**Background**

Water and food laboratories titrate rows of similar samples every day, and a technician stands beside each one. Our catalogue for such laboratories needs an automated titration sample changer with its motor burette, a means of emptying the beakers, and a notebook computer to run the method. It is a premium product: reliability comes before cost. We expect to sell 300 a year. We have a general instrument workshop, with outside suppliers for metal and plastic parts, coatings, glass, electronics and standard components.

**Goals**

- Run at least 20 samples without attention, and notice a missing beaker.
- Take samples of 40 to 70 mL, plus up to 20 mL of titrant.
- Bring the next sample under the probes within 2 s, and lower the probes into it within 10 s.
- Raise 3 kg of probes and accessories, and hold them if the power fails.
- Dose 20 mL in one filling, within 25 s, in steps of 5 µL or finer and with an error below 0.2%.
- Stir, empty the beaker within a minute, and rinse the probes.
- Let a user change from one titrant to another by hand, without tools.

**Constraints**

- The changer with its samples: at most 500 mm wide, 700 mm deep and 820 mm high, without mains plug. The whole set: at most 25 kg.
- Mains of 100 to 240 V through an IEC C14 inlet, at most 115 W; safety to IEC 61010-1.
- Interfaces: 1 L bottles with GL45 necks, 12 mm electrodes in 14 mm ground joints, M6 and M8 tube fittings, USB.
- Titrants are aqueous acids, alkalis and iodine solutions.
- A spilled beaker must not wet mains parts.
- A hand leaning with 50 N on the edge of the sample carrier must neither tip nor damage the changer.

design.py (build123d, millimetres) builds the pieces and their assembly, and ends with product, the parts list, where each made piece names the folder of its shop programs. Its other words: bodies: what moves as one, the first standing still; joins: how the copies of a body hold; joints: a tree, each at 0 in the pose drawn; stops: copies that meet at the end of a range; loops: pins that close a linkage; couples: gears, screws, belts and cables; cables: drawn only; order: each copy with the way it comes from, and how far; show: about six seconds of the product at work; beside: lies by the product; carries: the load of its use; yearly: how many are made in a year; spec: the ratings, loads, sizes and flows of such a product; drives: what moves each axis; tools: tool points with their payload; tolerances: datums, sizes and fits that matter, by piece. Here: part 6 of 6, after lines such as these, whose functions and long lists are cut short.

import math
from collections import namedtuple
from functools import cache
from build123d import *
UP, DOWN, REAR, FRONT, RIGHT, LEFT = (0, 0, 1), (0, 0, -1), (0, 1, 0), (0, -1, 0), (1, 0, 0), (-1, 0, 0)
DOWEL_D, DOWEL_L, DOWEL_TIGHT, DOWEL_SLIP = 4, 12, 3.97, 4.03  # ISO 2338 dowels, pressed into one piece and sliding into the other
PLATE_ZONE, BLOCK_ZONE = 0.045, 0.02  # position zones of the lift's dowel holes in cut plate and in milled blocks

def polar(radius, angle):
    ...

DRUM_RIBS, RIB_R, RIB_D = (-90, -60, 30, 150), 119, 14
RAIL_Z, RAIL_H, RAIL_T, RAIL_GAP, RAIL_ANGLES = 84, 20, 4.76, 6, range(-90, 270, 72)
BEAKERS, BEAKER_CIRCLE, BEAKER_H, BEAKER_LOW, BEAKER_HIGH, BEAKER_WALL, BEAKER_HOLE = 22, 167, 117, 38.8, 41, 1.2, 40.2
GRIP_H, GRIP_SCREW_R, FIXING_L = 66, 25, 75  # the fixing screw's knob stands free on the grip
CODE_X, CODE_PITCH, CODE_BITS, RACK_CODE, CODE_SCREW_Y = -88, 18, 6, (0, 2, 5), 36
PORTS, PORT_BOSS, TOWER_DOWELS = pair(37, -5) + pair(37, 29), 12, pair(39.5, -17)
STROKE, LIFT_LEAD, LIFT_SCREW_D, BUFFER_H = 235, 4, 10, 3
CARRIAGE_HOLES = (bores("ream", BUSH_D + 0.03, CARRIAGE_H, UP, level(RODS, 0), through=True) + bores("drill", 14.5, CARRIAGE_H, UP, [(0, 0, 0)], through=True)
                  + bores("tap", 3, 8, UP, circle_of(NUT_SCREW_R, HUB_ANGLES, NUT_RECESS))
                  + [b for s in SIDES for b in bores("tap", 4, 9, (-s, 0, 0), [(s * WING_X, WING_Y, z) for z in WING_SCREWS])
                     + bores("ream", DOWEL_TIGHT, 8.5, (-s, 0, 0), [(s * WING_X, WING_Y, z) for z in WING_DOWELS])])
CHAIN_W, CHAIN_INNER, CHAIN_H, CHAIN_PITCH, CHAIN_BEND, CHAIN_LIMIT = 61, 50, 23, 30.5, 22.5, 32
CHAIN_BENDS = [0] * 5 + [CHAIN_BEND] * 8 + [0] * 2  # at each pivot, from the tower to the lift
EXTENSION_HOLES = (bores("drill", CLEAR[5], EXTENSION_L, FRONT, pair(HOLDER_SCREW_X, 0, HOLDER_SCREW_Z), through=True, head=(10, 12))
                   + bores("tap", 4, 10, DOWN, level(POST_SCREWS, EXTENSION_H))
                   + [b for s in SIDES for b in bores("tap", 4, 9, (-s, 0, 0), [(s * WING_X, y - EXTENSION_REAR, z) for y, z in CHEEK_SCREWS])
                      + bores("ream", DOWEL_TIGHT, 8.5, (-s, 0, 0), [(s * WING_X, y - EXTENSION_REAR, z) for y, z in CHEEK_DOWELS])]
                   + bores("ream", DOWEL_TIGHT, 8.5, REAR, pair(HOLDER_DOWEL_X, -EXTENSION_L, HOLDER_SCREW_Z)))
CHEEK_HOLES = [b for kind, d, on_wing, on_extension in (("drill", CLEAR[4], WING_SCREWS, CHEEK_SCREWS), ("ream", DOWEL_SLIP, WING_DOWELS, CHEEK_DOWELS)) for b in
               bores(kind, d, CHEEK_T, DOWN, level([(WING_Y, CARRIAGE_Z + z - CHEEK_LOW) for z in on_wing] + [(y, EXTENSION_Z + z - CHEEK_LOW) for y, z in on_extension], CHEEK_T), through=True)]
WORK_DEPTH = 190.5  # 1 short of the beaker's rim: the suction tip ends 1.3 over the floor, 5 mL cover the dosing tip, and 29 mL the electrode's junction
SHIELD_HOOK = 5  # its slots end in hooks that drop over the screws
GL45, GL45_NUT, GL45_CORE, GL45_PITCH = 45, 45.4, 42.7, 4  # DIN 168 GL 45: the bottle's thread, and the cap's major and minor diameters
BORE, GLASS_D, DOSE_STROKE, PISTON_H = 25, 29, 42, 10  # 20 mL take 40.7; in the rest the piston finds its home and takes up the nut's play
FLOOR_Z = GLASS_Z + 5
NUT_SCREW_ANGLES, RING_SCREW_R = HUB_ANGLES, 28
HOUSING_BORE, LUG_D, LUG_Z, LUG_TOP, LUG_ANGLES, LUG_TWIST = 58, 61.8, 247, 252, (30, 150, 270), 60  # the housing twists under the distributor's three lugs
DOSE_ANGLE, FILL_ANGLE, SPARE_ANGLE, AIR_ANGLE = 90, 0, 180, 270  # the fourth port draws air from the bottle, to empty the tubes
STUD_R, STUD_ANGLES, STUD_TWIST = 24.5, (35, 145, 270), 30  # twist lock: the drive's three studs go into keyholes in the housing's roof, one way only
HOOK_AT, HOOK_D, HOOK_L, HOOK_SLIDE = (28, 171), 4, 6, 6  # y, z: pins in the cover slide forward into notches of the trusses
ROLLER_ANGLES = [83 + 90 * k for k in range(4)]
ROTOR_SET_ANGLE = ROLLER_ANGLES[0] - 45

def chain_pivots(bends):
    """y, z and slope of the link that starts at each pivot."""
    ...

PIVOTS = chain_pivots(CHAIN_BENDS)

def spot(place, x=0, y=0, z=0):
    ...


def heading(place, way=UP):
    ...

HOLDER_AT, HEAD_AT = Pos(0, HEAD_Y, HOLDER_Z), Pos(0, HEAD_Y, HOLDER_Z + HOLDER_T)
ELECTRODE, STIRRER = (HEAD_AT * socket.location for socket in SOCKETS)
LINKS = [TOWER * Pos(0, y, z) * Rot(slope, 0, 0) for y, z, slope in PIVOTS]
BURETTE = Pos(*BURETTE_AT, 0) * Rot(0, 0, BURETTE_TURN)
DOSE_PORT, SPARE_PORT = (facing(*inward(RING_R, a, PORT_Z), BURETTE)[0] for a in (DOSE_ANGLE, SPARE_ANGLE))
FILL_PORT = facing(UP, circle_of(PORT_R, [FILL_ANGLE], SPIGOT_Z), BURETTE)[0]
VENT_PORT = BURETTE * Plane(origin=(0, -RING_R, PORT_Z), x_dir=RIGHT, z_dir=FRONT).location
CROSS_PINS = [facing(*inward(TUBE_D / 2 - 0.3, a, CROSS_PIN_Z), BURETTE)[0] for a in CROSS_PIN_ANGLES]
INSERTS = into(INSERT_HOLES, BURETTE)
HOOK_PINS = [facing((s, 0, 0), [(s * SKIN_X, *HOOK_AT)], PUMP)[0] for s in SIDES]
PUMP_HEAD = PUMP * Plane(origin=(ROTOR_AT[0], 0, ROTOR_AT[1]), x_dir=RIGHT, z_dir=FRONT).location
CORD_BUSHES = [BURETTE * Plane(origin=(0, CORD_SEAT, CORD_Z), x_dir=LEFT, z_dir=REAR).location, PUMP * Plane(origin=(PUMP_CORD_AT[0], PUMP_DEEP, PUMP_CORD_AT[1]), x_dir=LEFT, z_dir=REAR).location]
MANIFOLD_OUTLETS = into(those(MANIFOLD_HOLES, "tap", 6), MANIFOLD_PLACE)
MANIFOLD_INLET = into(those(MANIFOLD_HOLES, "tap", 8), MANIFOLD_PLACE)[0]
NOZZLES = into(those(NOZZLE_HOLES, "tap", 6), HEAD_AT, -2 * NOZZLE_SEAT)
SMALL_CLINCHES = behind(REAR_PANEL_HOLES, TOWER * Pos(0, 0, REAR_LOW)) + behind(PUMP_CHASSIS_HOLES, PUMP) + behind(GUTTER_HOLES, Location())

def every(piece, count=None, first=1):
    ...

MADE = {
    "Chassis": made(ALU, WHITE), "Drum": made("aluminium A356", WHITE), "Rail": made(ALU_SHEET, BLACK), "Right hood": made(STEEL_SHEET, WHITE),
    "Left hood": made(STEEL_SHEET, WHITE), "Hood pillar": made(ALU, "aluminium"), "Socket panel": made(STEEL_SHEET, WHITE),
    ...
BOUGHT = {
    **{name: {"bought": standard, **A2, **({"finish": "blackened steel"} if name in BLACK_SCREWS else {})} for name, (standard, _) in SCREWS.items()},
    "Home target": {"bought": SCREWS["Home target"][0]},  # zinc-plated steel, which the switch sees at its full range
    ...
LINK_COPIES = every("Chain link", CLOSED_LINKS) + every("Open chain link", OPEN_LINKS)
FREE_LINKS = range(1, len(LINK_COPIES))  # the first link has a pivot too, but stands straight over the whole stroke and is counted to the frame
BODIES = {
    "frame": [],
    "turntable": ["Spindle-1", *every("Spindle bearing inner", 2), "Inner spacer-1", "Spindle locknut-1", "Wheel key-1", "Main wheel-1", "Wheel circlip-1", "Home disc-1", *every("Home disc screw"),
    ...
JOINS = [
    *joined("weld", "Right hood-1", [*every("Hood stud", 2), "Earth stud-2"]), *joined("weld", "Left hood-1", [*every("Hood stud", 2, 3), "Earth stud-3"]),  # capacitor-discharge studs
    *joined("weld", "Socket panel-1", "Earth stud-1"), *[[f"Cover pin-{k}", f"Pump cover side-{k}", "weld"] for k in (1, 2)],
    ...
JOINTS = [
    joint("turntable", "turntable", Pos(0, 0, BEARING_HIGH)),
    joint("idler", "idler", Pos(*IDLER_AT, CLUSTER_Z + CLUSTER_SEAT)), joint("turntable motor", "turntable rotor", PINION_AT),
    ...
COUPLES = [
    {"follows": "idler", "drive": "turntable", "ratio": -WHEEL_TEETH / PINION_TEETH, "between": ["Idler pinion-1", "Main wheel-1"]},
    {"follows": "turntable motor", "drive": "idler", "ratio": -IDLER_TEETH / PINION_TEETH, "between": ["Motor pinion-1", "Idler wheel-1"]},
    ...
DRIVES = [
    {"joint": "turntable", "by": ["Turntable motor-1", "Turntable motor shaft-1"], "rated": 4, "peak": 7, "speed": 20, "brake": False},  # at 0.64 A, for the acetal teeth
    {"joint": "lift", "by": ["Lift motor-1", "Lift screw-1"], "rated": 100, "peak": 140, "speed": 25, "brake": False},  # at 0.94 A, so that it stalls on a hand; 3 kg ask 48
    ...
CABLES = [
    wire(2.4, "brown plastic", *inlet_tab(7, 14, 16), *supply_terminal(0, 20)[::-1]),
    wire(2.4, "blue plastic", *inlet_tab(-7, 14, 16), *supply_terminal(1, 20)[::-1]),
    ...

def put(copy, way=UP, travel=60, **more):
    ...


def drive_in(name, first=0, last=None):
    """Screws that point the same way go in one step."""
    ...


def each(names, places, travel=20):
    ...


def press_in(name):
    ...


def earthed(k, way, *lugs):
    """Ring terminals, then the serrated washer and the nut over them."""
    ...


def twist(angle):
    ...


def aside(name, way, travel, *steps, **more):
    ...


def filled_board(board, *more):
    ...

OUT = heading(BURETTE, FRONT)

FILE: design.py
ORDER = [step for some in (
    put("Chassis-1"), press_in("Chassis dowel"), press_in("Diamond pin"), put(every("Foot", 4), DOWN, 15), drive_in("Foot screw"), put("Power supply-1"), drive_in("Supply screw"),
    drive_in("Earth screw"), put("Earth washer-6", UP, 18), earthed(1, UP, 1), earthed(2, UP, 2, 3, 4, 5),
    put("Hub-1"), drive_in("Hub screw"),
    aside("spindle", UP, 70, put("Spindle-1"), press_in("Spindle dowel"), put(["Spindle bearing inner-2", "Spindle bearing outer-2"], DOWN), put(["Inner spacer-1", "Outer spacer-1"], DOWN),
          put(["Spindle bearing inner-1", "Spindle bearing outer-1"], DOWN), put("Spindle locknut-1", DOWN, 15), put("Wheel key-1", RIGHT, 10)),
    aside("gear plate", UP, 120, put("Gear plate-1"), put("Idler pin-1"), put(["Turntable motor-1", "Turntable motor shaft-1"], DOWN, 40), drive_in("Turntable motor screw"),
          put("Motor pinion-1", UP, 20), drive_in("Pinion set screw"), put(every("Barrier standoff", 2), UP, 10)),
    drive_in("Gear plate screw"),
    aside("idler", UP, 40, put("Idler pinion-1"), put("Idler wheel-1", DOWN, 20), put("Idler bush-1", DOWN, 10), put("Idler bush-2", UP, 10)), put("Idler clip-1", LEFT, 12),
    aside("main wheel", UP, 60, put("Main wheel-1"), press_in("Wheel dowel")), put("Wheel circlip-1", UP, 35), put("Home disc-1"), drive_in("Home disc screw"), put("Light barrier-1", RIGHT, 20), drive_in("Barrier screw"),
    put(every("Main standoff", 6), UP, 10), aside("main board", UP, 20, filled_board("Main board", "Power terminal-1", "USB socket-1", *every("Mini-DIN socket", 4))),
    drive_in("Main board screw", 0, 2), put(every("Measuring standoff", 4), UP, 10),
    aside("measuring board", UP, 20, filled_board("Measuring board", "Screening can-1", *every("Probe socket", 4))), drive_in("Main board screw", 2),
    aside("socket panel", REAR, 50, put("Socket panel-1"), put("Earth stud-1", FRONT, 10), put("Mains inlet-1", REAR, 40), drive_in("Inlet screw"), put(every("Inlet nut", 2), FRONT, 6),
          put("Stud washer-1", FRONT, 12), earthed(3, FRONT, 6)), drive_in("Panel screw"),
    put("Drip cover-1"), drive_in("Drip cover screw"),
    put("Gutter standoff-1", UP, 10), aside("gutter", UP, 10, put("Seam gutter-1"), put(every("Small clinch nut", 4, 9), DOWN, 5)), drive_in("Gutter screw"),
    aside("drum", UP, 140, put("Drum-1"), aside("code board", DOWN, 130, filled_board("Code board")), drive_in("Code board screw"), put("Rail-1"), put(every("Rail spacer", len(RAIL_ANGLES)), UP, 50), drive_in("Rail screw")),
    put(every("Drum washer", len(DRUM_RIBS)), DOWN, 5), drive_in("Drum screw"),
    aside("tower", UP, 80, put("Tower-1"), put("Tower floor-1", DOWN, 75), put(every("Big clinch nut", 4), FRONT, 10), put(every("Web bush", 2), REAR, 10),
          aside("lift", FRONT, 60, put("Motor plate-1"), put(["Lift motor-1", "Lift screw-1"], DOWN, 340), drive_in("Lift motor screw"), put([*every("Buffer", 2, 3), "Sensor lead bush-1"], UP, 10),
                put(every("Guide rod", 2), UP, 10), drive_in("Lower rod screw"),
                aside("carriage", UP, 90, put("Carriage-1"), put(every("Carriage bush", 2), DOWN, 32), put(every("Carriage bush", 2, 3), UP, 32), press_in("Carriage dowel"), put("Lift nut-1", DOWN, 30), drive_in("Lift nut screw"),
                      drive_in("Home target")),
                aside("top plate", UP, 20, put("Top plate-1"), put(["Lift bearing inner-1", "Lift bearing outer-1"], DOWN, 10), put(every("Buffer", 2), DOWN, 10), put("Home switch-1", UP, 15),
                      put("Home switch nut-1", UP, 15)), drive_in("Upper rod screw")),
          drive_in("Top plate screw"), drive_in("Web screw"), put(every("Tower standoff", 4), REAR, 30), aside("tower board", REAR, 30, filled_board("Tower board")), drive_in("Tower board screw")),
    put(every("Tower washer", len(PORTS)), DOWN, 5), drive_in("Tower screw"), put("Shaft plug-1", REAR, 30),
    aside("front cover", FRONT, 30, put("Front cover-1"), put("Beaker sensor-1", REAR, 30), drive_in("Sensor screw")), drive_in("Front cover screw"),  # its lead is plugged in while the board is open
    aside("rear panel", REAR, 30, put("Rear panel-1"), each(every("Small clinch nut", 6), SMALL_CLINCHES, 5), put(every("Grommet", 2), REAR, 8), put(["Rinse pump-1", "Rinse valve-1", "Rinse distributor-1"], REAR, 10), drive_in("Rinse screw"),
          drive_in("Distributor screw"), put(["Tower socket-1", "Pump socket-1", "Swing socket-1"], FRONT, 15), put(every("Tower socket nut", 3), REAR, 10), put(every("Tube nut", 3), UP, 18), put("Inlet tube nut-1", LEFT, 22)),
    drive_in("Rear panel screw"),
    aside("right hood", RIGHT, 140, put("Right hood-1"), put([*every("Hood stud", 2), "Earth stud-2"], DOWN, 15), put("Right hood seal-1", UP, 5), put(every("Hood pillar", 2), DOWN, 15), put("Stud washer-2", DOWN, 12), earthed(4, DOWN, 7)),
    aside("left hood", LEFT, 140, put("Left hood-1"), put([*every("Hood stud", 2, 3), "Earth stud-3"], DOWN, 15), put("Left hood seal-1", UP, 5), put(every("Hood pillar", 2, 3), DOWN, 15), put("Stud washer-3", DOWN, 12), earthed(5, DOWN, 8)),
    drive_in("Seam screw"), drive_in("Hood screw"), put("Tower cap-1"), drive_in("Cap screw"),
    put("Lift cheek-1", RIGHT, 10), drive_in("Cheek screw", 0, 3),
    aside("holder", LEFT, 10, put("Head extension-1"), press_in("Extension dowel"), put("Head holder-1", FRONT, 10), drive_in("Holder screw")), drive_in("Cheek screw", 6, 8),
    put("Lift cheek-2", LEFT, 10), drive_in("Cheek screw", 3, 6), drive_in("Cheek screw", 8),
    aside("chain post", UP, 10, put("Chain post-1"), put(every("Big clinch nut", 4, 5), REAR, 5)), drive_in("Post screw"),
    put("Fixed chain bracket-1", REAR, 40), drive_in("Fixed bracket screw"), put("Moving chain bracket-1", FRONT, 10), drive_in("Moving bracket screw"),
    [{"put": [copy], "in_place": "opened"} for copy in LINK_COPIES],  # each link's side plates spring over the pins of the one before
    aside("head", UP, 0, put("Titration head-1"), each(every("Spray nozzle", 3), NOZZLES, 30), each(every("Taper sleeve", 2), [ELECTRODE, STIRRER]), path=[(0, 0, 25), (0, -80, 0)]), drive_in("Head screw"),
    put(["Dosing gland-1", "Dosing tip-1"], UP, 135), put(["Suction gland-1", "Suction tip-1"], UP, 138),
    put(["Electrode-1", "Electrode head-1"], UP, 133), put(["Stirrer-1", "Stirrer shaft-1"], heading(STIRRER), 50), put("Propeller-1", heading(STIRRER, DOWN), 15),
    aside("platter", UP, 20, put("Platter-1"), put(every("Guide bolt", 2), UP, 12)), drive_in("Platter screw"),
    aside("rack", UP, 12, put("Lower rack plate-1"), put([*every("Rack post", 4), "Rack grip-1"], UP, 10), drive_in("Lower rack screw"),
          put(every("Code magnet", len(RACK_CODE)), DOWN, 6), put("Upper rack plate-1"), drive_in("Upper rack screw"),
          put(every("Beaker", BEAKERS), UP, 50)),
    put("Rack fixing screw-1", UP, FIXING_L + 5),
    put("Shield guide-1", RIGHT, 10), put("Shield guide-2", LEFT, 10), drive_in("Guide screw"), [{"put": ["Shield-1"], "path": [(0, 0, SHIELD_HOOK), (0, -180, 0)]}],
    put(every("Shield spacer", 2), REAR, 20), put("Shield knob-1", RIGHT, 20), put("Shield knob-2", LEFT, 20),
    aside("burette", UP, 10, put("Bottle-1"),
          aside("dosing unit", UP, 20, put("Dosing distributor-1"), each(every("Thread insert", len(INSERTS)), INSERTS, 15), put("Neck seal-1", DOWN, 15), put("Neck nut-1", DOWN, 20),
                put(every("Neck nut screw", len(NUT_SCREW_ANGLES)), DOWN, 35), put([*every("Port seal", 4), *every("Disc pin", 2)], UP, 10), put("Distributor disc-1", UP, 10),
                each(["Tube nut-4", "Tube nut-5", "Port stopper-1", "Absorber tube-1"], [DOSE_PORT, FILL_PORT, SPARE_PORT, VENT_PORT]),
                aside("cylinder", UP, 15, put("Cylinder base-1"), put(["Port seal-5", *every("Disc pin", 2, 3)], DOWN, 10), put("Valve disc-1", DOWN, 10), each(every("Cross pin", 2), CROSS_PINS, 12),
                      put("Cylinder seal-1", UP, 10), put("Glass cylinder-1", UP, 10),
                      aside("piston", UP, 15, put("Piston core-1"), put("Piston ring-1", DOWN, 10), put("Piston-1", DOWN, 12)),
                      put("Centring tube-1", UP, 80), put("Index magnet-1", UP, 5)),
                put("Thrust washer-1", UP, 20), put("Valve shim-1", UP, 20), put("Valve spring-1", UP, 20), put("Valve shim-2", UP, 20),
                put("Dosing housing-1", UP, 90, **twist(LUG_TWIST)), put("Lock key-1", OUT, 25), drive_in("Lock screw"), lead=GL45_PITCH, at=spot(BURETTE)),
          aside("burette drive", UP, 30, put("Drive frame-1"), put("Index switch-1", UP, 10), put("Drive wall-1", UP, 10), drive_in("Lower wall screw"), put("Piston switch-1", OUT, 12),
                put(["Valve motor-1", "Valve motor shaft-1"], UP, 15), drive_in("Valve motor screw"), put("Valve pinion-1", DOWN, 10), put(every("Bayonet stud", 3), DOWN, 10),
                aside("push rod", DOWN, 70, put("Push rod-1"), put("Home magnet-1", OUT, 5), put("Latch spring-1", DOWN, 8)),
                aside("bridge", UP, 60, put("Drive bridge-1"), put(["Piston bearing inner-1", "Piston bearing outer-1"], DOWN, 10), put("Piston screw-1", DOWN, 25),
                      put(["Piston motor-1", "Piston motor shaft-1"], DOWN, 20), drive_in("Piston motor screw"), put("Piston pinion-1", UP, 10), put("Screw gear-1", UP, 20), drive_in("Gear set screw")),
                drive_in("Upper wall screw"), put("Gear guard-1", UP, 20), drive_in("Guard screw"),
                put(every("Burette board spacer", 2), OUT, 10), aside("burette board", OUT, 10, filled_board("Burette board")), drive_in("Burette board screw"),
                **twist(STUD_TWIST)),
          [step for k in (1, 2) for step in put([f"Detent plunger-{k}", f"Detent ball-{k}"], UP, 15)],  # set to their force on the locked drive
          put(["Index bolt body-1", "Index bolt-1"], UP, 18),
          put("Drive shell-1", UP, 100), drive_in("Shell screw"), each(["Cord bush-1"], CORD_BUSHES, 10)),  # the cord's slack is drawn out before its bush snaps in
    aside("pump unit", UP, 10, put("Pump chassis-1"), put(every("Pump brace", 2), UP, 150), put(every("Pump foot", 4), DOWN, 8), put(every("Small clinch nut", 2, 7), FRONT, 5), put("Cord bush-2", REAR, 10), put("Pump lamp-1", FRONT, 15),
          aside("pump motor", REAR, 45, put("Pump plate-1"), put(["Shoe pin-1", "Bolt pin-1"], FRONT, 12), put(["Pump motor-1", "Pump motor shaft-1"], REAR, 45), drive_in("Pump motor screw")),
          put(["Hose block-1", "Stop sleeve-1"], FRONT, 10), drive_in("Hose block screw"), drive_in("Stop screw"),
          aside("rotor", FRONT, 35, put("Pump rotor-1"), [step for k, a in enumerate(ROLLER_ANGLES) for step in put(f"Roller-{k + 1}", heading(PUMP_HEAD, (*polar(1, a), 0)), 20)],
                put(every("Roller pin", 4), FRONT, 30), put("Rotor set screw-1", heading(PUMP_HEAD, (*polar(1, ROTOR_SET_ANGLE), 0)), 26)),
          put("Rotor washer-1", FRONT, 5), drive_in("Rotor screw"), [{"put": ["Pump hose-1"], "in_place": "threaded"}], put(every("Hose adapter", 2), RIGHT, 15),
          aside("shoe", FRONT, 30, put("Pressure shoe-1"), put("Swing bolt-1", UP, 12)), put("Bolt clip-1", LEFT, 8), put("Shoe clip-1", LEFT, 10), put("Clamp nut-1", LEFT, 32),
          aside("pump cover", UP, 210, put("Pump cover top-1"), put("Pump cover side-1", RIGHT, 10), put("Pump cover side-2", LEFT, 10),
                each(every("Cover pin", 2), HOOK_PINS, 8), path=[(0, HOOK_SLIDE, 0), (0, 0, 210)]), drive_in("Pump cover screw")),
    put([f"Notebook {part}-1" for part in ("base", "keys", "lid", "screen")], UP, 10),
    put(["Stop box-1", "Stop knob-1"], UP, 10),
) for step in some]


def lowered(links, **more):
    """The lift two pitches lower for each link that has rolled from the rear leg into the bend; part-way, the bend draws tighter, so both legs stay upright."""
    whole, part = int(links), links % 1
    rear, count = CHAIN_BENDS.index(CHAIN_BEND) - whole, CHAIN_BENDS.count(CHAIN_BEND)
    low, high, sag = CHAIN_BEND - 1, CHAIN_BEND + 1, 0.7 if part else 0
    for _ in range(30):
        tight = (low + high) / 2
        bend = [part * CHAIN_BEND] + [tight] * (count - 1)
        bends = [0] * (rear - 1) + bend + [180 - sum(bend) - sag] + [0] * (len(CHAIN_BENDS) - rear - count)
        bends[-2] += sag
        y, z, _ = chain_pivots(bends)[-1]
        low, high = (tight, high) if y < PIVOTS[-1][0] else (low, tight)
    return {"lift": round(z - PIVOTS[-1][1], 2), **{f"chain {k + 1}": round(bends[k] - CHAIN_BENDS[k], 2) for k in FREE_LINKS[:-1] if k != 7}, **more}


def links_for(depth):
    low = depth // (2 * CHAIN_PITCH)
    high = low + 1
    for _ in range(12):
        links = (low + high) / 2
        low, high = (links, high) if lowered(links)["lift"] > -depth else (low, links)
    return low


def valve_at(angle):
    return {"burette valve": angle, "piston swivel": angle}


DESCENT = [k / 3 for k in range(10)] + [links_for(WORK_DEPTH)]
SHOW = [
    {"move": lowered(0, turntable=2 * 360 / BEAKERS), "seconds": 1},
    *[{"move": lowered(links), "seconds": 0.14, "steady": True} for links in DESCENT[1:]],
    {"move": {"stirrer": 1800, "burette piston": 1 - DOSE_STROKE}, "seconds": 1.4, "steady": True},
    {"move": {"pump": -360, **valve_at(-90)}, "seconds": 0.6, "steady": True},
    {"move": {"pump": -720, "burette piston": 0}, "seconds": 0.6, "steady": True},
    *[{"move": lowered(links), "seconds": 0.11, "steady": True} for links in DESCENT[-2::-1]],
    {"move": {"turntable": 3 * 360 / BEAKERS, **valve_at(0)}, "seconds": 0.6},
]

def placed_closely(holes, zone):
    """The lift's dowel holes lie close together, and are reamed through the hardened bushes of one jig plate for each joint."""
    return {"features": [{"at": tuple(Vector(h.at) + Vector(h.way) * h.depth / 2), "d": h.d, "position": zone} for h in holes if h.kind == "ream" and h.d in (DOWEL_TIGHT, DOWEL_SLIP)]}


product = {
    "name": "Robotic titration sample changer with bottle-top burette and peristaltic pump",
    "yearly": 300,
    "pieces": {**{name: {"folder": name.lower().replace(" ", "_"), **piece} for name, piece in MADE.items()}, **BOUGHT},
    "bodies": BODIES,
    "joins": JOINS,
    "joints": JOINTS,
    "loops": [{"between": [f"link {len(LINK_COPIES)}", "carriage"], "at": spot(LINKS[-1]), "axis": RIGHT}],
    "stops": [{"joint": "lift", "at": 0, "between": ["Carriage-1", "Buffer-1"]}, {"joint": "lift", "at": -STROKE, "between": ["Carriage-1", "Buffer-3"]},
              {"joint": "burette piston", "at": 0, "between": ["Push rod-1", "Piston bearing outer-1"]}, {"joint": "burette piston", "at": -DOSE_STROKE, "between": ["Piston-1", "Cylinder base-1"]}],
    "couples": COUPLES,
    "drives": DRIVES,
    "tools": [{"on": "Titration head-1", "at": spot(HEAD_AT), "payload_kg": 3}],
    "tolerances": {"Lift cheek": placed_closely(CHEEK_HOLES, PLATE_ZONE), "Carriage": placed_closely(CARRIAGE_HOLES, BLOCK_ZONE), "Head extension": placed_closely(EXTENSION_HOLES, BLOCK_ZONE)},
    "cables": CABLES,
    "order": ORDER,
    "show": SHOW,
    "beside": ["Dosing distributor-1", "Pump chassis-1", "Notebook base-1", "Stop box-1"],
    "carries": [{"on": ["Head holder-1"], "newtons": 30}, {"on": ["Lower rack plate-1"], "newtons": 26}],
    "spec": {"grams": 23000, "volts": 230, "watts": 115,
             "mates": [["Titration head-1", "M6"], ["Titration head-1", "M8"]],
             "flows": [{"of": "water", "bar": 0.2, "in": spot(MANIFOLD_INLET, 0, 0, 7), "out": spot(MANIFOLD_OUTLETS[2], 0, 0, 7), "bore": 1.5},
                       *[{"of": "water", "bar": 0.5, "in": spot(BURETTE, 0, 0, FLOOR_Z + 10), "out": spot(port, 0, 0, 7), "open": {"burette valve": a}, "shut": {"burette valve": b}, "bore": 1.2}
                         for port, a, b in ((DOSE_PORT, 0, FILL_ANGLE - DOSE_ANGLE), (FILL_PORT, FILL_ANGLE - DOSE_ANGLE, 0))]]},
}
